We supply spare valves for boom lifts and need our own counterbalance valve, a screw-in hydraulic cartridge for the lift cylinder.
It lets oil in freely to raise the boom, holds the load, and lets it down under pilot pressure, so that a burst hose cannot drop the boom.

1. Volume is 10,000 a year. This is a middle-priced spare: cost matters, but safe load holding comes first.
2. It must fit the T-11A cavity in existing steel manifolds. The thread is M20 x 1.5 and the locating ledge lies 34.9 mm behind the nose. The seal bores are 17.5 mm at the nose, 20.8 mm in the middle (provisional, check the cavity drawing) and 21.8 mm above. The load port is at the nose, the directional-valve port about 16 mm behind it and the pilot port about 41 mm behind it. Fitters tighten to 45 Nm.
3. It may reach at most 55 mm behind the ledge, within a 28 mm circle.
4. Load pressure is normally up to 160 bar, and 190 bar on the largest boom. The opening pressure must adjust from 80 to 250 bar and be delivered at 210 bar, within 10 bar.
5. The pilot ratio must be between 1.3 and 1.8 to 1, for steady lowering.
6. It must pass 35 L/min both ways. When raising, flow must start below 2 bar and lose no more than 25 bar.
7. Leakage while holding 190 bar must be at most 5 drops a minute.
8. After an overload it must close again above 85% of its setting, at any setting.
9. A fitter sets and locks it from outside with ordinary hand tools. The adjuster must not come out by being turned. Backed right off, it must start to lower a stranded boom at a load pressure below 15 bar.
10. It works in mineral oil from -20 to 80 °C, outdoors, in rain and washing water.

**Design reasoning**

**What the load asks of the valve**

Three states matter: raising at 35 L/min, holding 190 bar, and opening at up to 250 bar. I size the pressure parts for 280 bar, which leaves a reserve over the highest setting.

The seat needs roughly 20 mm² of open area. A 6.85 mm seat with a 120° cone opens a ring 1.04 mm wide at 1.2 mm stroke, or about 20.7 mm². At 35 L/min that ring costs about 8 bar (flow coefficient 0.65).

**One seat for checking and lowering**

A separate check valve beside the relief valve would give the load two metal seats to leak past. I use one. A poppet at the nose closes on the end of a hollow piston. To raise, oil pushes the poppet forward off the piston. To lower, the piston draws back from the poppet.

**Keeping the spring small enough**

If the load worked on the whole seat, 36.9 mm² at 250 bar would push with 920 N. A spring of 2.5 mm wire and 10 mm mean diameter, about what the body holds, would then see 2,100 MPa. That fails.

So the adjusting screw's tip carries the poppet's stem, and only the ring of piston outside the seat works against the spring. With a 7.97 mm nose this is π/4 × (7.97² - 6.85²) = 13.04 mm², or 326 N at 250 bar.

Pilot oil works on the step between the 8.0 and 9.5 mm bores, 20.6 mm². The ratio is 20.6 / 13.04 = 1.58.

The stem must not touch the screw too early, or the seat cannot shut. I leave a gap of 0.55 mm: 0.2 for the sleeve's end float and 0.35 for seven lengths that may each be 0.05 mm off. Nothing then needs gauging at assembly.

**A screw that turns but does not travel**

A rising screw is simpler, but covering 80 to 250 bar takes 2.4 mm of spring travel. Its tip would move by the same amount and use up the 0.55 mm gap. Instead the screw turns in place, with a 12.7 mm flange inside the body's top, and drives a nut keyed to the body. The flange also stops the screw from coming out.

The M5 x 0.8 thread gives 0.8 × 93.6 / 13.04 = 57 bar a turn, so 10 bar is about a sixth of a turn. Counterclockwise raises the setting, as the fitting sheet says. A snap ring on the screw ends the nut's travel.

**The main spring**

It has 2.5 mm wire, 12.5 mm outside diameter, 4.25 active coils, 23.8 mm free length and a rate of 93.6 N/mm. As set, it is compressed 2.75 mm when the seat begins to open. With 6.5 N from the check spring, that gives (257 + 6.5) / 13.04 = 202 bar before seal drag. At the stop ring it gives 289 bar.

Backed right off, the spring is 1.2 mm loose. If it only just touched, closing the 0.55 mm stem gap would still build 51 N, or 39 bar.

At the stop ring and fully open it carries 482 N. With the curvature factor of 1.40 that is 1,100 MPa, so it must be chrome-silicon wire, peened and preset, with ground ends.

**Separate sleeve and body**

The sliding bores must be hard and ground, while the threaded body must be tough and plated. One piece would do both badly, so there are two, at the cost of two more seals.

The sleeve, piston and poppet are 16MnCr5, turned, case hardened to 60 HRC and ground. This asks for relief grooves at the ground shoulders of sleeve and piston and for sleeve bores that can be ground from one end. The seat is steeper than the poppet's cone, so they meet on one sharp edge.

The body is 42CrMo4, bought hardened and tempered as 22 mm hexagon bar, then turned, drilled, broached for the nut's keys and zinc plated. The sleeve sits in its 14.3 mm bore on a 0.8 mm stainless wire, wound in through a window in the skirt.

**Smaller pieces**

- The screw, nut and collar are turned from 42CrMo4; the screw is zinc plated.
- The locknut is cold headed from C10C, tapped and plated.
- The thrust washer is stamped from phosphor bronze.
- The check spring has 0.6 mm wire and 14 active coils. It is compressed 6.7 mm when shut: 6.5 N / 36.9 mm² = 1.8 bar.

**Sealing three ports**

Three outer O-rings of 1.8 mm cord are squeezed 17 to 22% by the cavity. Each has a moulded TPU backup ring that stretches over the lands. A PTFE glide ring round the piston's nose, pressed by an O-ring, keeps load oil from the directional-valve port, because a plain O-ring would drag more and spoil reclosing.

Two more such rings could keep pilot oil from that port, but their drag would spoil reclosing at low settings (point 8). The piston has a close ground fit there instead, with 0.015 mm play on the diameter. Both sleeve bores are ground in one chucking, and so are both piston diameters, so that they run true. At 100 bar of pilot pressure and with thin, hot oil (10 mPa·s) I estimate that 0.015 L/min passes, or up to 0.04 L/min with the piston off centre. O-rings, PTFE rings and the snap ring are bought.

**Building it up**

1. Pass the poppet through the piston, add the check spring and slide the collar onto the stem.
2. Fit the sleeve's seals and slide the piston set in from the rear.
3. Fit washer, O-ring, backup ring, nut and snap ring to the screw. Pass it up through the body's mouth and start the locknut.
4. Drop in the main spring with the nut backed off, push in the sleeve set and wind in the retaining wire.
5. Fit the outer seals. Set, lock and leak-test on a stand. Pack with the fitting sheet.

**The fitting sheet**

- Tighten the cartridge to 45 Nm.
- Counterclockwise raises the setting, by 57 bar a turn. The valve comes set to 210 bar. Never go above 250 bar, which is 0.7 turn more.
- On the largest boom (190 bar), set it to 250 bar.
- To lower a stranded boom, clear the space below it, loosen the locknut and turn the screw clockwise, at most a tenth of a turn at a time. Turn it counterclockwise to stop the boom. Count the turns, and turn back as many and lock the screw before the boom is used again.

**Check against the brief**

Four things hold up the valve's release: the ledge (point 2), the recalculation for 350 bar (point 4), the gallery's loss (point 6) and the reclosing tests (point 8).

1. Volume and cost: the processes suit 10,000 a year; not costed.
2. Cavity: the fit is met on the sizes given (lands of 17.4, 20.75 and 21.75 mm in the three bores); the middle bore must be confirmed. At 45 Nm the thread pulls with about 11 kN (torque factor 0.2). The locating ring that the cavity leaves is 24.9 mm², so the ledge bears about 450 MPa. This is a weak spot, above the yield strength of a plain steel such as S355 (355 MPa), and it stays open. The buyer must be asked for the ledge's true width and the manifold steel; if neither helps, a lower torque must be agreed. The 45 Nm is also to be tested on the softest manifold steel.
3. Room: met, 49.8 mm behind the ledge (limit 55) and 25 mm across (limit 28).
4. Setting: 250 bar is reached by nominal sizes, with 289 bar at the top. With every tolerance at its worst I estimate 255 bar, too close to count as shown, so the stand must check it; if valves fall short, the main spring needs a closer tolerance. The stop itself lies above the 280 bar that the parts are sized for, so the fitting sheet limits the setting to 250 bar. A fitter can still reach the stop, which tolerances may lift to 323 bar before drag, so the pressure parts must be recalculated for 350 bar; the model is still rated at 280 bar. The 210 bar is set on the stand.
5. Pilot ratio: met, 1.58 against 1.3 to 1.8.
6. Flow: opening is met by nominal sizes, at 1.8 bar against 2; the check spring's load when shut must stay under 0.2 × 36.9 = 7.4 N. The loss is to be tested. Seat, throat, side holes and nose passages add up to about 20 bar, before the gallery round the piston, so there is little margin. The gallery's loss must be worked out before release; if the sum passes 25 bar, the gallery and side holes must grow. Lowering opens the same 20.7 mm², so 35 L/min should pass there too; also to be tested.
7. Leakage: to be tested on each valve.
8. Reclosing: not shown yet, as the estimates lie only 2 to 3 points above the 85% asked for. At 80 bar the drag may be at most 6 bar each way, or 7.8 N; if tests find more, the glide ring's O-ring must be squeezed less. With three glide rings the drag at 80 bar would be about 10 N, or 8 bar each way, and the valve would close at (80 - 16) / 80 = 80%. The single ring drags about 7 N there, or 5.4 bar, so it closes at (80 - 10.8) / 80 = 87%. At 210 bar it drags about 16.5 N, or 13 bar, and closes at (202 - 13) / (202 + 13) = 88%. Delivered at 210 bar, it closes at about 185 bar, so after an overload it would not hold the 190 bar of the largest boom; there it must be set to 250 bar, the usual 1.3 times the load pressure (247 bar), by the fitter (0.7 turn more) or, if the buyer accepts a second version, on the stand. A larger load area would help, but needs thicker wire in the same room, and the spring's index is already down to 4. The pilot leakage past the close ground fit is to be tested too.
9. Adjusting: met for tools (4 mm key, 15 mm spanner) and for the captive screw. Release starts at an estimated 6 bar (limit 15), 5 bar for the check spring and the rest for the glide ring, which drags less at low pressure; to be tested. Only the first 0.65 mm of opening is free of the main spring, but about 45 bar is enough to open the rest, so the fitter must back the screw off slowly or a loaded boom comes down fast. Once the boom moves, each tenth of a turn adds about 12 L/min at 190 bar, so the fitting sheet calls for steps no larger, a clear space below the boom and turning counterclockwise to stop it.
10. Environment: zinc covers the exposed steel; cold sealing and corrosion are to be tested.

design.py (build123d, millimetres) builds the pieces and their assembly, and ends with product, the parts list, where each made piece names the folder of its shop programs. Its other words: bodies: what moves as one, the first standing still; joints: a tree, each at 0 in the pose drawn; after: joints that move first; holds_by: the pair that keeps a setting, or hand, or load; flexible: thin and springy; stops: copies that meet at the end of a range; couples: gears, screws, belts and cables; springs: their two ends; order: each copy with the way it comes from, and how far; show: about six seconds of the product at work; stands: false if it is held, hung or bolted down; mounted: what a wall, door or bench holds; comes_out: pulls right out; part_of: the larger machine; in_place: wound, tied or threaded where it sits; yearly: how many are made in a year; spec: the ratings, loads, sizes and flows of such a product.

FILE: design.py
"""Counterbalance cartridge valve. Port 1 (nose): load. Port 2 (cross holes): valve. Port 3 (waist): pilot."""
from math import cos, pi, radians, sin, sqrt, tan

from build123d import *


# Each piece is built along its own z. Sizes ending in _AT run from the nose, those in _Z from the front of their piece; profiles are (diameter, z).
EDGE = 0.2
DRILL_TIP = 0.5 / tan(radians(59))  # length of a drill's point for each mm of its diameter
SLIDE_PLAY, FLOAT = 0.015, 0.05  # the piston's close ground fit also keeps pilot oil from port 2
STROKE = 1.2  # from seat to cone, fully open

# Seals
CORD, BACKUP_W, GLAND_W = 1.8, 1.5, 3.7  # the three outer seals; the cavity's bores squeeze them 17 to 22%
INNER_CORD = 1.0
SLEEVE_SEAL_D, SLEEVE_BACKUP_W, SLEEVE_GLAND_W, SLEEVE_GLAND_DEPTH = 12.5, 0.7, 2.7, 0.75  # a backup ring on each side
SCARF_W, SCARF_ANGLE = 0.1, 30  # the slanted cut that lets these backup rings open
GLIDE_BORE, GLIDE_WALL, GLIDE_W = 8.0, 0.2, 1.2  # a PTFE glide ring (cap seal), pressed on by an O-ring, keeps load oil from port 2
PISTON_SEAL_D = 8.3  # bore of that O-ring
GLIDE_GLAND_W, GLIDE_GLAND_DEPTH = 1.3, 1.05  # squeezes it 15%
NECK_CORD, NECK_BACKUP_W, NECK_GLAND_W, NECK_GLAND_D = 1.5, 1.0, 2.9, 8.0

# Body: thread, shoulder and lands mate with the T-11A cavity (seal bores 21.8 and 17.5); its middle bore is taken as 20.8
MOUNT_D, MOUNT_PITCH, SHOULDER_AT, SHOULDER_EDGE, LAND_D = 20.0, 1.5, 34.9, 0.1, 21.75
SKIRT_D, SKIRT_AT, SKIRT_END_AT, SKIRT_CHAMFER = 17.4, 17.7, 21.7, 0.4
MID_GLAND_D, MID_GLAND_AT, MID_BORE = 18.0, 29.9, 20.8  # the thread's square end and the cavity's first thread carry the backup ring
STEP_D = MID_BORE - FLOAT
WAIST_D, WAIST_AT, WAIST_END_AT, FLANK = 17.7, 37.5, 43.9, 1.2
TOP_GLAND_D, TOP_GLAND_AT = 19.0, 46.4
HEX_AF = 22.0
HEX_D, HEX_AT, HEX_END_AT, HEX_CONE, HEX_CHAMFER = 25.0, 55.0, 64.6, 1.6, 1.0
HOUSING_D, TOP_AT, TOP_CHAMFER = 18.9, 77.5, 1.0
BEAD_AT, BEAD_D, BEAD_DEPTH = 74.9, 1.0, 0.4  # round groove near the top
MOUTH_BORE, MOUTH_LEAD = 14.3, 0.4  # the lead-in opens wider than the sleeve's O-rings
SPRING_BORE, NECK_BORE, WALL_AT = 13.0, 10.5, 71.5
NECK_LEAD, NECK_LEAD_L = 0.4, 1.1  # opens wider than the screw's O-ring
CHIP_D, CHIP_W, KEYWAY_SPAN, KEYWAY_W = 14.4, 3.0, 14.0, 2.5  # the nut's guide and its chip room
CHIP_AT = WALL_AT - CHIP_W
PILOT_D, PILOT_ANGLE, PILOT_R, PILOT_AT = 1.0, 35, 9.7, 37.0
UNDERCUT_D, UNDERCUT_AT, UNDERCUT_W = 15.0, 32.6, 2.1  # keeps the sleeve's seal off the pilot hole
RAMP = 2.8  # length for each mm of depth: the 20 degree flanks that the sleeve's seals ride up
WIRE_D, WIRE_AT, WIRE_ARC, WIRE_GROOVE_W = 0.8, 19.6, 330, 1.0
HOOK_R, HOOK_L, HOOK_TURN, HOOK_HOLE_D, HOOK_HOLE_L = 0.8, 0.7, 6, 1.3, 1.4  # the sleeve is turned to draw the wire in by its hook
WIRE_ROOM, END_FLOAT = 0.9, 0.2  # depth of both grooves together, and the sleeve's end play
WIRE_R = (MOUTH_BORE - WIRE_ROOM + WIRE_D) / 2  # it hugs the sleeve, so that its ends pass under the window
WINDOW_AT = WIRE_AT - WIRE_D / 2
WINDOW_FLOOR = 7.2  # a saw cut opens the wire's groove and stays clear of the bore

# Sleeve: its head mates with the cavity's nose bore
HEAD_D, HEAD_L, HEAD_CHAMFER, NOSE_GLAND_D, NOSE_GLAND_AT = 17.4, 6.9, 0.4, 14.5, 1.4
SLEEVE_D, BORE = MOUTH_BORE - FLOAT, 7.985
LOBES, LOBE_D, LOBE_R, LOBE_TURN, LOBE_SINK, BORE_SINK = 6, 3.5, 4.1, -22, 0.4, 0.5
PORTS, PORT_D, PORT_AT = 6, 4.0, 15.7
MARKS_AT, MARK_DEPTH, MARK_FLOOR_W = (10.7, 12.7), 0.15, 0.1
SLEEVE_L, LOBE_L, NOSE_SEAL_AT = 39.5, 8.5, 10.5
GALLERY_D, GALLERY_W = 10.2, 5.0
PILOT_BORE, RELIEF_D, RELIEF_AT, RELIEF_W = 9.485, 10.1, 26.0, 2.0
SLEEVE_GLAND_D, SLEEVE_GLANDS_AT = MOUTH_BORE - 2 * SLEEVE_GLAND_DEPTH, (22.0, 35.6)
SLEEVE_WIRE_W = 1.3  # groove for the retaining wire
RING_D, RING_AT, RING_W, FEED_D = 13.2, 25.9, 8.5, 1.2  # pilot gallery and its feed hole

PISTON_AT, SEAT_D, THROAT_D, THROAT_L = 7.0, 6.85, 6.2, 10.0
NOSE_LEAD, NOSE_LEAD_L = 0.2, 0.8  # starts inside the glide ring's bore
SEAT_ANGLE, CONE_ANGLE = 30, 60  # to the axis: the seat is steeper than the poppet's cone, so that they seal on the edge at SEAT_D
SIDE_HOLES, SIDE_D, SIDE_Z = 4, 3.5, 8.0
PILOT_STEP_Z = 21.0
GUIDE_D, POCKET_D, POCKET_Z = 3.4, 5.5, 17.5  # the play round the stem vents the spring room to port 2
FLANGE_D, PISTON_FLANGE_W, SPIGOT_D, PISTON_SPIGOT_L = 12.7, 1.5, 7.1, 1.8
NECKING, NECKING_W, HEAD_NECKING_W = 0.2, 1.3, 0.9  # grinding reliefs
FLANGE_Z = SLEEVE_L - PISTON_AT
PISTON_L = FLANGE_Z + PISTON_FLANGE_W + PISTON_SPIGOT_L

# Poppet and its collar
POPPET_AT, POPPET_D, FACE_D, RIM_D, RIM_DROP = 1.1, BORE - FLOAT, 5.8, 6.9, 0.1
STEM_D, STEM_NECK_D, STEM_HEAD_L = 3.0, 1.9, 1.5
STEM_GAP = END_FLOAT + 0.35  # to the screw's tip: the seat shuts with seven lengths each 0.05 off, so nothing is gauged
COLLAR_D, COLLAR_W, COLLAR_SLOT = 6.8, 2.0, 2.0  # goes sideways onto the stem's neck; fully open, the piston bears on it
RECESS_D, RECESS_L, COLLAR_LIFT = 3.1, 0.5, 0.6  # the check spring keeps the stem's head in this recess
SEAT_Z = PISTON_AT - POPPET_AT
COLLAR_AT = PISTON_AT + PISTON_L + STROKE
STEM_HEAD_Z = COLLAR_AT + COLLAR_W - POPPET_AT
POPPET_L = STEM_HEAD_Z + STEM_HEAD_L

# Adjuster: 70 bar for each mm of the nut, 3.75 turns from 70 to 280 bar.
# With both springs and the glide ring's drag it opens at 6 bar fully back, about 210 as set and over 300 at the stop ring
LOCK_AF, LOCK_CORNER_D, LOCK_W, LOCK_CHAMFER = 15.0, 16.5, 5.2, 0.7
LOCK_D, LOCK_PITCH, LOCK_RELIEF_D, END_AT = 10.0, 1.0, 8.5, 84.7
SOCKET_AF, SOCKET_L, SOCKET_DRILL_L = 4.0, 4.0, 5.0
LEAD_D, LEAD_PITCH, ROOT_D, RUN_OUT_W = 5.0, 0.8, 4.0, 1.6
SCREW_FLANGE_W, NECK_LAND, NECK_PLAY = 2.0, 1.2, 0.08  # the play leaves room for the zinc
WASHER_D, WASHER_BORE, WASHER_W = 12.8, 10.8, 0.5  # its bore clears the radius under the flange
NUT_D, NUT_W, NUT_SPIGOT_L, NUT_SINK, KEY_PLAY = 12.8, 3.0, 3.0, 0.4, 0.2
KEY_D, KEY_W = KEYWAY_SPAN - KEY_PLAY, KEYWAY_W - KEY_PLAY
NOTCH_D, NOTCH_X = 2.0, 6.2  # clears the roots of the keys
NUT_TRAVEL, NUT_SET = 4.6, 3.4  # from the screw's flange
STOP_BORE, STOP_WIRE, STOP_ARC, STOP_GROOVE_R = 4.2, 0.8, 330, 0.5  # DIN 7993 A5; the nut's countersink presses it into its groove
STUB_L = 3.0  # thread ahead of the stop ring
NECK_D, NUT_L = NECK_BORE - NECK_PLAY, NUT_W + NUT_SPIGOT_L
SCREW_AT = POPPET_AT + POPPET_L + STEM_GAP
SCREW_L = END_AT - SCREW_AT
THRUST_Z = WALL_AT - WASHER_W - SCREW_AT
BACK_STOP_Z = THRUST_Z - SCREW_FLANGE_W
STOP_Z = BACK_STOP_Z - NUT_TRAVEL - NUT_L + NUT_SINK - STOP_WIRE / sqrt(2)
NECK_GLAND_Z = THRUST_Z + NECK_LAND
LOCK_Z = TOP_AT - SCREW_AT
LEAD_Z, LEAD_END_Z, NECK_END_Z = STOP_Z - STUB_L, BACK_STOP_Z - RUN_OUT_W, LOCK_Z - RUN_OUT_W
NUT_AT = SCREW_AT + BACK_STOP_Z - NUT_SET - NUT_L

# Springs: the main one gives 94 N/mm and goes free at the last of the backing off, which lets the load down; the check opens at 1.8 bar
MAIN_D, MAIN_WIRE, MAIN_COILS, MAIN_FREE = 12.5, 2.5, 4.25, 23.8
CHECK_D, CHECK_WIRE, CHECK_COILS, CHECK_FREE = 5.2, 0.6, 14, 26.2
MAIN_AT, CHECK_AT = SLEEVE_L + PISTON_FLANGE_W, PISTON_AT + POCKET_Z
MAIN_L, CHECK_L = NUT_AT + NUT_SPIGOT_L - MAIN_AT, COLLAR_AT - CHECK_AT

# Backup and glide rings: bore, outside, width
TOP_BACKUP, MID_BACKUP = (TOP_GLAND_D, LAND_D, BACKUP_W), (MID_GLAND_D, MID_BORE, BACKUP_W)
NOSE_BACKUP, NECK_BACKUP = (NOSE_GLAND_D, HEAD_D, BACKUP_W), (NECK_GLAND_D, NECK_BORE, NECK_BACKUP_W)
SLEEVE_BACKUP = (SLEEVE_GLAND_D, MOUTH_BORE, SLEEVE_BACKUP_W)
GLIDE_RINGS = {"Piston glide ring": (GLIDE_BORE, GLIDE_BORE + 2 * GLIDE_WALL, GLIDE_W)}

# Grooves: floor diameter, z, width
BODY_GLANDS = [(MID_GLAND_D, MID_GLAND_AT, GLAND_W), (TOP_GLAND_D, TOP_GLAND_AT, GLAND_W)]
BODY_RECESSES = [(MOUTH_BORE + WIRE_ROOM, WINDOW_AT, WIRE_GROOVE_W), (UNDERCUT_D, UNDERCUT_AT, UNDERCUT_W)]
CHIP_ROOM = (CHIP_D, CHIP_AT, CHIP_W)
SLEEVE_GROOVES = [(NOSE_GLAND_D, NOSE_GLAND_AT, GLAND_W), (RING_D, RING_AT, RING_W),
                  (MOUTH_BORE - WIRE_ROOM, WIRE_AT + WIRE_D / 2 - SLEEVE_WIRE_W, SLEEVE_WIRE_W),
                  *[(SLEEVE_GLAND_D, z, SLEEVE_GLAND_W) for z in SLEEVE_GLANDS_AT], (SLEEVE_D - 2 * NECKING, HEAD_L, HEAD_NECKING_W)]
SLEEVE_RECESSES = [(BORE + 2 * GLIDE_GLAND_DEPTH, NOSE_SEAL_AT, GLIDE_GLAND_W), (GALLERY_D, PORT_AT - GALLERY_W / 2, GALLERY_W)]
PILOT_RELIEF = (RELIEF_D, RELIEF_AT, RELIEF_W)
PISTON_NECKINGS = [(d - 2 * NECKING, z - NECKING_W, NECKING_W) for d, z in ((BORE, PILOT_STEP_Z), (PILOT_BORE, FLANGE_Z))]
STEM_GROOVE = (STEM_NECK_D, STEM_HEAD_Z - COLLAR_W - COLLAR_LIFT, COLLAR_W + COLLAR_LIFT)
LEAD_RELIEF = (ROOT_D, LEAD_END_Z, RUN_OUT_W)
NECK_GROOVES = [(NECK_GLAND_D, NECK_GLAND_Z, NECK_GLAND_W), (LOCK_RELIEF_D, NECK_END_Z, RUN_OUT_W)]

# Turned profiles
MOUNT_AT = SKIRT_END_AT + (MOUNT_D - SKIRT_D) / 2
BODY_FRONT = [(SKIRT_D - 2 * SKIRT_CHAMFER, SKIRT_AT), (SKIRT_D, SKIRT_AT + SKIRT_CHAMFER), (SKIRT_D, SKIRT_END_AT), (MOUNT_D, MOUNT_AT),
              (MOUNT_D, MID_GLAND_AT + GLAND_W), (STEP_D, MID_GLAND_AT + GLAND_W), (STEP_D, SHOULDER_AT),
              (LAND_D - 2 * SHOULDER_EDGE, SHOULDER_AT), (LAND_D, SHOULDER_AT + SHOULDER_EDGE), (LAND_D, HEX_AT - HEX_CONE), (HEX_D, HEX_AT)]
BODY_REAR = [(HEX_D, HEX_END_AT), (LAND_D, HEX_END_AT + HEX_CHAMFER), (HOUSING_D, HEX_END_AT + HEX_CHAMFER),
             (HOUSING_D, TOP_AT - TOP_CHAMFER), (HOUSING_D - 2 * TOP_CHAMFER, TOP_AT)]
WAIST = [(LAND_D, WAIST_AT - FLANK), (WAIST_D, WAIST_AT), (WAIST_D, WAIST_END_AT), (LAND_D, WAIST_END_AT + FLANK)]
RAMPS = [[(MOUTH_BORE, z + way * RAMP * (d - MOUTH_BORE) / 2), (d, z), (MOUTH_BORE, z)] for d, z, way in
         ((MOUTH_BORE + WIRE_ROOM, WINDOW_AT + WIRE_GROOVE_W, 1), (UNDERCUT_D, UNDERCUT_AT, -1), (UNDERCUT_D, UNDERCUT_AT + UNDERCUT_W, 1))]
MOUTH = [(MOUTH_BORE + 2 * MOUTH_LEAD, SKIRT_AT), (MOUTH_BORE, SKIRT_AT + 3 * MOUTH_LEAD),
         (MOUTH_BORE, SLEEVE_L + END_FLOAT), (SPRING_BORE, SLEEVE_L + END_FLOAT)]
NECK_HOLE = [(NECK_BORE + 2 * NECK_LEAD, WALL_AT), (NECK_BORE, WALL_AT + NECK_LEAD_L), (NECK_BORE, TOP_AT)]
SLEEVE_OUTSIDE = [(HEAD_D - 2 * HEAD_CHAMFER, 0), (HEAD_D, HEAD_CHAMFER), (HEAD_D, HEAD_L - EDGE), (HEAD_D - 2 * EDGE, HEAD_L),
                  (SLEEVE_D, HEAD_L), (SLEEVE_D, SLEEVE_L - EDGE), (SLEEVE_D - 2 * EDGE, SLEEVE_L)]
SLEEVE_MOUTH = [(BORE + 2 * BORE_SINK, 0), (BORE, BORE_SINK)]
SLEEVE_REAR_BORE = [(BORE, RELIEF_AT - 3 * MOUTH_LEAD), (BORE + 2 * MOUTH_LEAD, RELIEF_AT), (PILOT_BORE, RELIEF_AT),
                    (PILOT_BORE, SLEEVE_L - 3 * MOUTH_LEAD), (PILOT_BORE + 2 * MOUTH_LEAD, SLEEVE_L)]
PISTON_D, PISTON_REAR_D = BORE - SLIDE_PLAY, PILOT_BORE - SLIDE_PLAY
PISTON_FRONT = [(PISTON_D - 2 * NOSE_LEAD, 0), (PISTON_D, NOSE_LEAD_L), (PISTON_D, PILOT_STEP_Z), (PISTON_REAR_D, PILOT_STEP_Z),
                (PISTON_REAR_D, FLANGE_Z), (FLANGE_D, FLANGE_Z)]
PISTON_REAR = [(FLANGE_D, FLANGE_Z + PISTON_FLANGE_W), (SPIGOT_D, FLANGE_Z + PISTON_FLANGE_W),
               (SPIGOT_D, PISTON_L - EDGE), (SPIGOT_D - 2 * EDGE, PISTON_L)]
SEAT = [(SEAT_D, 0), (THROAT_D, (SEAT_D - THROAT_D) / 2 / tan(radians(SEAT_ANGLE)))]
POPPET_FACE = [(FACE_D, 0), (RIM_D, RIM_DROP), (POPPET_D, RIM_DROP + (POPPET_D - RIM_D) / 2)]
POPPET_CONE = [(d, SEAT_Z + (SEAT_D - d) / 2 / tan(radians(CONE_ANGLE))) for d in (POPPET_D, STEM_D)]
STEM_END = [(STEM_D, POPPET_L - EDGE), (STEM_D - 2 * EDGE, POPPET_L)]
SCREW_TIP = [(ROOT_D - 2 * EDGE, 0), (ROOT_D, EDGE), (ROOT_D, LEAD_Z)]
SCREW_FRONT = [(LEAD_D, LEAD_Z + (LEAD_D - ROOT_D) / 2), (LEAD_D, BACK_STOP_Z), (FLANGE_D, BACK_STOP_Z)]
SCREW_REAR = [(FLANGE_D, THRUST_Z), (NECK_D, THRUST_Z), (NECK_D, NECK_END_Z), (LOCK_D, NECK_END_Z),
              (LOCK_D, SCREW_L - LOCK_CHAMFER), (LOCK_D - 2 * LOCK_CHAMFER, SCREW_L)]
LOCK_OUTSIDE = [(LOCK_AF - EDGE, 0), (LOCK_CORNER_D, LOCK_CHAMFER), (LOCK_CORNER_D, LOCK_W - LOCK_CHAMFER), (LOCK_AF - EDGE, LOCK_W)]
PILOT_START, PILOT_WAY = (0, PILOT_R, PILOT_AT), (0, -sin(radians(PILOT_ANGLE)), -cos(radians(PILOT_ANGLE)))
PILOT_L = (PILOT_R - MOUTH_BORE / 2 + PILOT_D) / sin(radians(PILOT_ANGLE))
FEED_AT = RELIEF_AT + RELIEF_W / 2
HOOK_HOLE_R = (MOUTH_BORE - WIRE_ROOM) / 2 - HOOK_HOLE_L
UP = (Align.CENTER, Align.CENTER, Align.MIN)


def section(points):
    """The half section through a list of (diameter, z)."""
    with BuildSketch(Plane.XZ) as sketch:
        Polygon(*[(d / 2, z) for d, z in points], align=None)
    return sketch.sketch


def solid_section(points):
    """The same, closed along the axis."""
    return section([(0, points[0][1]), *points, (0, points[-1][1])])


def groove(floor_d, z, width, open_d=HEX_D):
    return section([(floor_d, z), (open_d, z), (open_d, z + width), (floor_d, z + width)])


def drilled(d, z, depth):
    """The section of a drilled hole; a negative depth runs toward -z."""
    return section([(0, z), (d, z), (d, z + depth), (0, z + depth + d * DRILL_TIP * depth / abs(depth))])


def make_body():
    with BuildPart() as body:
        revolve(solid_section(BODY_FRONT + BODY_REAR), Axis.Z)
        with BuildSketch():
            RegularPolygon(HEX_AF / 2, 6, major_radius=False)
        extrude(amount=TOP_AT, mode=Mode.INTERSECT)
        for cut in [section(WAIST), *[groove(*g) for g in BODY_GLANDS]]:
            revolve(cut, Axis.Z, mode=Mode.SUBTRACT)
        with Locations((0, 0, BEAD_AT)):
            Torus(HOUSING_D / 2 - BEAD_DEPTH + BEAD_D / 2, BEAD_D / 2, mode=Mode.SUBTRACT)
        revolve(solid_section([*MOUTH, (SPRING_BORE, WALL_AT), *NECK_HOLE]), Axis.Z, mode=Mode.SUBTRACT)
        for cut in [groove(*g, 0) for g in [*BODY_RECESSES, CHIP_ROOM]] + [section(ramp) for ramp in RAMPS]:
            revolve(cut, Axis.Z, mode=Mode.SUBTRACT)
        with BuildSketch(Plane.XY.offset(SLEEVE_L)):
            Rectangle(KEYWAY_SPAN, KEYWAY_W)
        extrude(amount=WALL_AT - SLEEVE_L, mode=Mode.SUBTRACT)
        with Locations(Plane(PILOT_START, z_dir=PILOT_WAY)):
            Cylinder(PILOT_D / 2, 2 * PILOT_L, mode=Mode.SUBTRACT)
        with Locations((0, WINDOW_FLOOR, WINDOW_AT)):
            Box(SKIRT_D, SKIRT_D, WIRE_GROOVE_W, align=(Align.CENTER, Align.MIN, Align.MIN), mode=Mode.SUBTRACT)
    return body.part

def make_sleeve():
    with BuildPart() as sleeve:
        revolve(section(SLEEVE_OUTSIDE + (SLEEVE_MOUTH + SLEEVE_REAR_BORE)[::-1]), Axis.Z)
        for cut in [groove(*g) for g in SLEEVE_GROOVES] + [groove(*g, 0) for g in [*SLEEVE_RECESSES, PILOT_RELIEF]]:
            revolve(cut, Axis.Z, mode=Mode.SUBTRACT)
        with BuildSketch(Plane.XZ), Locations(*[(SLEEVE_D / 2, z) for z in MARKS_AT]):
            Trapezoid(MARK_FLOOR_W + 2 * MARK_DEPTH, MARK_DEPTH, 45, rotation=90, align=(Align.CENTER, Align.MIN))
        revolve(axis=Axis.Z, mode=Mode.SUBTRACT)
        with BuildPart(mode=Mode.PRIVATE) as lobe:
            revolve(drilled(LOBE_D, 0, LOBE_L), Axis.Z)
            Cone(LOBE_D / 2 + LOBE_SINK, LOBE_D / 2, LOBE_SINK, align=UP)
        with PolarLocations(LOBE_R, LOBES, LOBE_TURN):
            add(lobe.part, mode=Mode.SUBTRACT)
        with Locations((0, 0, PORT_AT)), PolarLocations(0, PORTS):
            Cylinder(PORT_D / 2, SLEEVE_D, rotation=(90, 0, 0), align=UP, mode=Mode.SUBTRACT)
        with Locations((0, 0, FEED_AT)):
            Cylinder(FEED_D / 2, SLEEVE_D, rotation=(-90, 0, 0), align=UP, mode=Mode.SUBTRACT)
        with Locations((HOOK_HOLE_R, 0, WIRE_AT)):
            Cylinder(HOOK_HOLE_D / 2, SLEEVE_D, rotation=(0, 90, 0), align=UP, mode=Mode.SUBTRACT)
    return sleeve.part

def make_piston():
    with BuildPart() as piston:
        revolve(solid_section(PISTON_FRONT + PISTON_REAR), Axis.Z)
        for cut in [*[groove(*g) for g in PISTON_NECKINGS], drilled(THROAT_D, 0, THROAT_L), solid_section(SEAT)]:
            revolve(cut, Axis.Z, mode=Mode.SUBTRACT)
        Cylinder(GUIDE_D / 2, PISTON_L, align=UP, mode=Mode.SUBTRACT)
        with Locations((0, 0, POCKET_Z)):
            Cylinder(POCKET_D / 2, PISTON_L, align=UP, mode=Mode.SUBTRACT)
        with Locations((0, 0, SIDE_Z)), PolarLocations(0, SIDE_HOLES, 180 / SIDE_HOLES):
            Cylinder(SIDE_D / 2, BORE, rotation=(0, 90, 0), align=UP, mode=Mode.SUBTRACT)
    return piston.part


def make_poppet():
    with BuildPart() as poppet:
        revolve(solid_section(POPPET_FACE + POPPET_CONE + STEM_END), Axis.Z)
        revolve(groove(*STEM_GROOVE), Axis.Z, mode=Mode.SUBTRACT)
    return poppet.part


def make_adjusting_screw():
    with BuildPart() as screw:
        revolve(solid_section(SCREW_TIP + SCREW_FRONT + SCREW_REAR), Axis.Z)
        for cut in [*[groove(*g) for g in [LEAD_RELIEF, *NECK_GROOVES]], drilled(SOCKET_AF, SCREW_L, -SOCKET_DRILL_L)]:
            revolve(cut, Axis.Z, mode=Mode.SUBTRACT)
        with Locations((0, 0, STOP_Z)):
            Torus(STOP_BORE / 2 + STOP_GROOVE_R, STOP_GROOVE_R, mode=Mode.SUBTRACT)
        with BuildSketch(Plane.XY.offset(SCREW_L)):
            RegularPolygon(SOCKET_AF / 2, 6, major_radius=False)
        extrude(amount=-SOCKET_L, mode=Mode.SUBTRACT)
    return screw.part


def make_adjusting_nut():
    with BuildPart() as nut:
        with BuildSketch(Plane.XY.offset(NUT_SPIGOT_L)):
            Circle(KEY_D / 2)
            Rectangle(KEYWAY_SPAN, KEY_W, mode=Mode.INTERSECT)
            Circle(NUT_D / 2)
            with GridLocations(2 * NOTCH_X + NOTCH_D, KEY_W + NOTCH_D, 2, 2):
                SlotCenterToCenter(NOTCH_D, NOTCH_D, mode=Mode.SUBTRACT)
        extrude(amount=NUT_W)
        Cylinder(SPIGOT_D / 2, NUT_SPIGOT_L, align=UP)
        Cylinder(LEAD_D / 2, NUT_L, align=UP, mode=Mode.SUBTRACT)
        Cone(LEAD_D / 2 + NUT_SINK, LEAD_D / 2, NUT_SINK, align=UP, mode=Mode.SUBTRACT)
    return nut.part


def make_collar():
    with BuildPart() as collar:
        with BuildSketch():
            Circle(COLLAR_D / 2)
            SlotCenterPoint((COLLAR_D / 2, 0), (0, 0), COLLAR_SLOT, mode=Mode.SUBTRACT)
        extrude(amount=COLLAR_W + RECESS_L)
        with Locations((0, 0, COLLAR_W + RECESS_L)):
            Hole(RECESS_D / 2, RECESS_L)
    return collar.part


def make_locknut():
    with BuildPart() as locknut:
        revolve(solid_section(LOCK_OUTSIDE), Axis.Z)
        with BuildSketch():
            RegularPolygon(LOCK_AF / 2, 6, major_radius=False)
            Circle(LOCK_D / 2, mode=Mode.SUBTRACT)
        extrude(amount=LOCK_W, mode=Mode.INTERSECT)
    return locknut.part


def ring(bore, outside, width, radius=0):
    with BuildPart() as part:
        with BuildSketch():
            Circle(outside / 2)
            Circle(bore / 2, mode=Mode.SUBTRACT)
        extrude(amount=width)
        if radius:
            fillet(part.edges().filter_by(GeomType.CIRCLE), radius)
    return part.part


def make_thrust_washer():
    return ring(WASHER_BORE, WASHER_D, WASHER_W)


def make_top_backup_ring():
    return ring(*TOP_BACKUP, EDGE)


def make_middle_backup_ring():
    with BuildPart() as backup:
        add(ring(*MID_BACKUP))
        fillet(backup.edges().group_by(Axis.Z)[0].sort_by(SortBy.RADIUS)[-1], (MID_BORE - MOUNT_D) / 2)
    return backup.part


def make_nose_backup_ring():
    return ring(*NOSE_BACKUP, EDGE)


def make_screw_backup_ring():
    return ring(*NECK_BACKUP, EDGE)


def make_sleeve_backup_ring():
    with BuildPart() as backup:
        add(ring(*SLEEVE_BACKUP))
        with Locations((SLEEVE_GLAND_D / 2, 0, SLEEVE_BACKUP_W / 2)):
            Box(SLEEVE_GLAND_W, SLEEVE_GLAND_W, SCARF_W, rotation=(SCARF_ANGLE, 0, 0), mode=Mode.SUBTRACT)
    return backup.part


def make_main_spring():
    return ring(MAIN_D - 2 * MAIN_WIRE, MAIN_D, MAIN_L)


def make_check_spring():
    return ring(CHECK_D - 2 * CHECK_WIRE, CHECK_D, CHECK_L)


def make_retaining_wire():
    with BuildPart() as wire:
        with BuildLine():
            hook = Line((WIRE_R - HOOK_R - HOOK_L, -HOOK_R), (WIRE_R - HOOK_R, -HOOK_R))
            CenterArc((WIRE_R - HOOK_R, 0), HOOK_R, -90, 90)
            CenterArc((0, 0), WIRE_R, 0, WIRE_ARC)
        with BuildSketch(Plane(hook @ 0, z_dir=hook % 0)):
            Circle(WIRE_D / 2)
        sweep()
    return wire.part


def make_stop_ring():
    with BuildPart() as stop:
        with BuildSketch(Plane.XZ), Locations(((STOP_BORE + STOP_WIRE) / 2, 0)):
            Circle(STOP_WIRE / 2)
        revolve(axis=Axis.Z, revolution_arc=STOP_ARC)
    return stop.part


def make_o_ring(bore, cord):
    with BuildPart() as o_ring:
        Torus((bore + cord) / 2, cord / 2)
    return o_ring.part


# O-rings: bore, cord
O_RINGS = {"Top O-ring": (TOP_GLAND_D, CORD), "Middle O-ring": (MID_GLAND_D, CORD), "Nose O-ring": (NOSE_GLAND_D, CORD),
           "Screw O-ring": (NECK_GLAND_D, NECK_CORD), "Sleeve O-ring": (SLEEVE_SEAL_D, INNER_CORD),
           "Piston O-ring": (PISTON_SEAL_D, INNER_CORD)}
PISTON_SEAL_AT = NOSE_SEAL_AT + GLIDE_GLAND_W / 2
SLEEVE_BACKUPS_AT = [z + side * (SLEEVE_GLAND_W - SLEEVE_BACKUP_W) for z in SLEEVE_GLANDS_AT for side in (0, 1)]

AXIS_HEIGHT = TOP_GLAND_D / 2 + CORD
SLEEVE_TURN, LOCK_TURN = 2, 7


def at(station, turn=0):
    return Location((0, station, AXIS_HEIGHT), (-90, 0, turn))


def on_axis(station, x=0, z=0):
    return [x, station, AXIS_HEIGHT + z]


if __name__ == "__main__":
    o_rings = {name: make_o_ring(*size) for name, size in O_RINGS.items()}
    assembly = Compound(children=[
        at(0) * make_body(),  # Body-1
        at(0, SLEEVE_TURN) * make_sleeve(),  # Sleeve-1
        at(WIRE_AT, SLEEVE_TURN + HOOK_TURN) * make_retaining_wire(),  # Retaining wire-1
        at(PISTON_AT) * make_piston(),  # Piston-1
        at(POPPET_AT) * make_poppet(),  # Poppet-1
        at(CHECK_AT) * make_check_spring(),  # Check spring-1
        at(COLLAR_AT) * make_collar(),  # Collar-1
        at(MAIN_AT) * make_main_spring(),  # Main spring-1
        at(SCREW_AT) * make_adjusting_screw(),  # Adjusting screw-1
        at(NUT_AT) * make_adjusting_nut(),  # Adjusting nut-1
        at(SCREW_AT + STOP_Z) * make_stop_ring(),  # Stop ring-1
        at(WALL_AT - WASHER_W) * make_thrust_washer(),  # Thrust washer-1
        at(TOP_AT, LOCK_TURN) * make_locknut(),  # Locknut-1
        at(TOP_GLAND_AT + GLAND_W - BACKUP_W) * make_top_backup_ring(),  # Top backup ring-1
        at(MID_GLAND_AT) * make_middle_backup_ring(),  # Middle backup ring-1
        at(NOSE_GLAND_AT + GLAND_W - BACKUP_W) * make_nose_backup_ring(),  # Nose backup ring-1
        at(SCREW_AT + NECK_GLAND_Z + NECK_GLAND_W - NECK_BACKUP_W) * make_screw_backup_ring(),  # Screw backup ring-1
        at(TOP_GLAND_AT + GLAND_W - BACKUP_W - CORD / 2) * o_rings["Top O-ring"],  # Top O-ring-1
        at(MID_GLAND_AT + BACKUP_W + CORD / 2) * o_rings["Middle O-ring"],  # Middle O-ring-1
        at(NOSE_GLAND_AT + GLAND_W - BACKUP_W - CORD / 2) * o_rings["Nose O-ring"],  # Nose O-ring-1
        at(SCREW_AT + NECK_GLAND_Z + (NECK_GLAND_W - NECK_BACKUP_W) / 2) * o_rings["Screw O-ring"],  # Screw O-ring-1
        *[at(z + SLEEVE_GLAND_W / 2) * o_rings["Sleeve O-ring"] for z in SLEEVE_GLANDS_AT],  # Sleeve O-ring
        *[at(z) * make_sleeve_backup_ring() for z in SLEEVE_BACKUPS_AT],  # Sleeve backup ring
        at(PISTON_SEAL_AT) * o_rings["Piston O-ring"],  # Piston O-ring-1
        at(PISTON_SEAL_AT - GLIDE_W / 2) * ring(*GLIDE_RINGS["Piston glide ring"]),  # Piston glide ring-1
    ])


def made(name, material, finish, **more):
    return {name: {"folder": name.lower().replace(" ", "_"), "material": material, "finish": finish, **more}}


def thread(male, d, pitch, start, end):
    return {"male": male, "d": d, "pitch": pitch, "from": [0, 0, start], "to": [0, 0, end]}


def ptfe(kind, bore, outside, width):
    return {"bought": f"PTFE {kind} {bore:g} x {outside:g} x {width:g}", "material": "PTFE", "finish": "white plastic", "flexible": True}


def put(copy, way, travel):
    return {"put": [copy], "from": way, "travel": travel}


CASE_STEEL = "case-hardening steel 16MnCr5"
STRONG_STEEL = "alloy steel 42CrMo4"  # bar bought hardened and tempered, about 30 HRC
NOSE, REAR = [0, -1, 0], [0, 1, 0]
RATED_BAR = 280
SEAT_FORCE, SPRING_FORCE = (round(RATED_BAR / 10 * pi / 4 * square) for square in (SEAT_D ** 2, BORE ** 2 - SEAT_D ** 2))
BACKED_OFF, FULL_SETTING = -360 * NUT_SET / LEAD_PITCH, 360 * (NUT_TRAVEL - NUT_SET) / LEAD_PITCH
LOOSE, PISTON_TRAVEL = 180, STEM_GAP + STROKE
HOLDING, LOWERING = {"relief": STEM_GAP, "check": 0}, {"relief": PISTON_TRAVEL, "check": STROKE}
SEAT_GAP = STROKE * sin(radians(CONE_ANGLE))  # width of the open ring between cone and seat
PORT_1 = on_axis(1, (BORE / 2 + 1) * cos(radians(LOBE_TURN + SLEEVE_TURN)), -(BORE / 2 + 1) * sin(radians(LOBE_TURN + SLEEVE_TURN)))
PORT_2 = on_axis(PORT_AT, 0, SLEEVE_D / 2 - 1)

product = {
    "name": "Counterbalance cartridge valve",
    "yearly": 10000,
    "part_of": "hydraulic manifold of a boom lift",
    "stands": False,
    "mounted": ["Body-1"],
    "pieces": {
        **made("Body", STRONG_STEEL, "zinc steel", threads=[thread(True, MOUNT_D, MOUNT_PITCH, MOUNT_AT, MID_GLAND_AT)]),
        **made("Sleeve", CASE_STEEL, "#94868a steel"),
        **made("Piston", CASE_STEEL, "steel"),
        **made("Poppet", CASE_STEEL, "steel"),
        **made("Collar", STRONG_STEEL, "steel"),
        **made("Adjusting screw", STRONG_STEEL, "zinc steel", threads=[thread(True, LEAD_D, LEAD_PITCH, LEAD_Z, LEAD_END_Z),
                                                                      thread(True, LOCK_D, LOCK_PITCH, LOCK_Z, SCREW_L)]),
        **made("Adjusting nut", STRONG_STEEL, "steel", threads=[thread(False, LEAD_D, LEAD_PITCH, 0, NUT_L)]),
        **made("Locknut", "cold-heading steel C10C", "zinc steel", threads=[thread(False, LOCK_D, LOCK_PITCH, 0, LOCK_W)]),
        **made("Thrust washer", "phosphor bronze", "bronze"),
        **made("Main spring", "spring steel", "steel"),  # chrome-silicon wire, peened and preset, its ends ground to length
        **made("Check spring", "spring steel", "steel"),
        **made("Retaining wire", "stainless steel 304", "steel"),
        **made("Top backup ring", "TPU", "#d8340f plastic"),  # all four in a hard grade, 55 Shore D
        **made("Middle backup ring", "TPU", "#d8340f plastic"),
        **made("Nose backup ring", "TPU", "#d8340f plastic"),
        **made("Screw backup ring", "TPU", "#d8340f plastic"),
        **{name: {"bought": f"ORING {bore:g}x{cord:g}", "material": "rubber NBR", "shore": 70 if cord == INNER_CORD else 90, "finish": "black rubber"}
           for name, (bore, cord) in O_RINGS.items()},
        **{name: ptfe("glide ring", *size) for name, size in GLIDE_RINGS.items()},
        "Sleeve backup ring": ptfe("scarf-cut backup ring", *SLEEVE_BACKUP),
        "Stop ring": {"bought": "DIN 7993 A5 round wire snap ring", "material": "spring steel", "finish": "blackened steel", "flexible": True},
    },
    "bodies": {
        "frame": ["Body-1"],
        "sleeve": ["Sleeve-1", "Retaining wire-1", "Sleeve O-ring-1", "Sleeve O-ring-2", *[f"Sleeve backup ring-{k}" for k in (1, 2, 3, 4)],
                   "Piston O-ring-1", "Piston glide ring-1", "Nose O-ring-1", "Nose backup ring-1"],
        "piston": ["Piston-1"],
        "poppet": ["Poppet-1", "Collar-1"],
        "screw": ["Adjusting screw-1", "Stop ring-1", "Screw O-ring-1", "Screw backup ring-1"],
        "nut": ["Adjusting nut-1"],
        "locknut": ["Locknut-1"],
    },

    "joints": [
        # The sleeve swivels on its wire; under load it also takes up END_FLOAT, which is counted to the piston here
        {"name": "float", "type": "hinge", "on": "frame", "moves": "sleeve", "at": on_axis(WIRE_AT), "axis": REAR,
         "holds_by": ["Sleeve O-ring-1", "Body-1"]},
        # The piston carries the shut poppet for STEM_GAP; from there the seat opens as the piston moves, not before it
        {"name": "relief", "type": "slide", "on": "sleeve", "moves": "piston", "at": on_axis(PORT_AT), "axis": REAR,
         "range": [0, PISTON_TRAVEL], "after": {"check": STROKE}},
        {"name": "check", "type": "slide", "on": "piston", "moves": "poppet", "at": on_axis(PISTON_AT), "axis": NOSE, "range": [0, STROKE]},
        {"name": "adjust", "type": "hinge", "on": "frame", "moves": "screw", "at": on_axis(WALL_AT), "axis": REAR,
         "range": [BACKED_OFF, FULL_SETTING], "after": {"lock": LOOSE}, "holds_by": ["Locknut-1", "Body-1"]},
        {"name": "preload", "type": "slide", "on": "frame", "moves": "nut", "at": on_axis(NUT_AT), "axis": NOSE,
         "range": [-NUT_SET, NUT_TRAVEL - NUT_SET]},
        {"name": "lock", "type": "screw", "on": "screw", "moves": "locknut", "at": on_axis(TOP_AT), "axis": REAR,
         "pitch": LOCK_PITCH, "range": [0, 360 * (END_AT - TOP_AT + LOCK_PITCH) / LOCK_PITCH], "comes_out": True},
    ],
    "couples": [{"follows": "preload", "drive": "adjust", "ratio": LEAD_PITCH / 360, "between": ["Adjusting nut-1", "Adjusting screw-1"]}],
    "stops": [
        {"joint": "relief", "at": 0, "between": ["Piston-1", "Sleeve-1"]},
        {"joint": "relief", "at": PISTON_TRAVEL, "between": ["Poppet-1", "Adjusting screw-1"]},
        {"joint": "check", "at": 0, "between": ["Poppet-1", "Piston-1"]},
        {"joint": "check", "at": STROKE, "between": ["Collar-1", "Piston-1"]},
        {"joint": "preload", "at": -NUT_SET, "between": ["Adjusting nut-1", "Adjusting screw-1"]},
        {"joint": "preload", "at": NUT_TRAVEL - NUT_SET, "between": ["Adjusting nut-1", "Stop ring-1"]},
        {"joint": "lock", "at": 0, "between": ["Locknut-1", "Body-1"]},
    ],
    "springs": [
        {"copy": "Main spring-1", "from": ["piston", on_axis(MAIN_AT)], "to": ["nut", on_axis(MAIN_AT + MAIN_L)]},
        {"copy": "Check spring-1", "from": ["piston", on_axis(CHECK_AT)], "to": ["poppet", on_axis(COLLAR_AT)]},
    ],

    "order": [
        {"group": "piston set", "steps": [
            {"put": ["Piston-1"]}, put("Poppet-1", NOSE, 48), put("Check spring-1", REAR, 25),
            {"put": ["Collar-1"], "path": [[0, -COLLAR_LIFT, 0], [-COLLAR_D, 0, 0]]}]},
        {"group": "sleeve set", "steps": [
            {"put": ["Sleeve-1"]}, put("Piston O-ring-1", NOSE, 15), put("Piston glide ring-1", NOSE, 15),
            put("Sleeve backup ring-1", REAR, 20), put("Sleeve O-ring-1", REAR, 20), put("Sleeve backup ring-2", REAR, 20),
            put("Sleeve backup ring-3", REAR, 8), put("Sleeve O-ring-2", REAR, 8), put("Sleeve backup ring-4", REAR, 8),
            put("@piston set", REAR, 42)]},
        {"group": "screw set", "steps": [
            {"put": ["Adjusting screw-1"]}, put("Thrust washer-1", REAR, 18), put("Screw O-ring-1", REAR, 15),
            put("Screw backup ring-1", REAR, 15), put("Adjusting nut-1", NOSE, 25), put("Stop ring-1", NOSE, 16)]},
        # The nut is backed off while the valve is closed up; it is set and locked last, on the test stand
        {"put": ["Body-1"]}, put("@screw set", NOSE, 72), put("Locknut-1", REAR, 10), put("Main spring-1", NOSE, 50),
        put("@sleeve set", NOSE, 32), {"put": ["Retaining wire-1"], "in_place": "wound"},
        put("Top backup ring-1", NOSE, 55), put("Top O-ring-1", NOSE, 52), put("Middle O-ring-1", NOSE, 38),
        put("Middle backup ring-1", NOSE, 35), put("Nose backup ring-1", NOSE, 10), put("Nose O-ring-1", NOSE, 8),
    ],
    "show": [
        {"move": {"check": STROKE}, "seconds": 0.7}, {"move": {"check": 0}, "seconds": 0.5},
        {"move": HOLDING, "seconds": 0.4}, {"move": LOWERING, "seconds": 0.7}, {"move": HOLDING, "seconds": 0.5},
        {"move": {"relief": 0}, "seconds": 0.3},
        {"move": {"lock": LOOSE}, "seconds": 0.6}, {"move": {"adjust": FULL_SETTING}, "seconds": 1.0},
        {"move": {"adjust": 0}, "seconds": 1.0}, {"move": {"lock": 0}, "seconds": 0.6},
    ],
    "spec": {
        "size": [HEX_D, END_AT, 2 * AXIS_HEIGHT], "grams": 160, "mates": [["Body-1", "M20x1.5"]],
        "loads": [{"in": "Body-1", "bar": RATED_BAR}, {"in": "Sleeve-1", "bar": RATED_BAR}, {"joint": "adjust", "newton_metres": 3.3},
                  {"on": "Adjusting screw-1", "newtons": SEAT_FORCE + SPRING_FORCE, "way": REAR, "at": on_axis(SCREW_AT)}],
        "work": [{"drive": "adjust", "by": "hand", "out": "preload", "travel": NUT_TRAVEL, "newtons": SPRING_FORCE}],
        "flows": [{"of": "hydraulic oil", "bar": RATED_BAR, "in": PORT_1, "out": PORT_2, "open": LOWERING, "shut": HOLDING, "bore": SEAT_GAP},
                  {"of": "hydraulic oil", "bar": RATED_BAR, "in": PORT_2, "out": PORT_1, "open": {"check": STROKE}, "shut": {"check": 0}, "bore": SEAT_GAP}],
    },
}
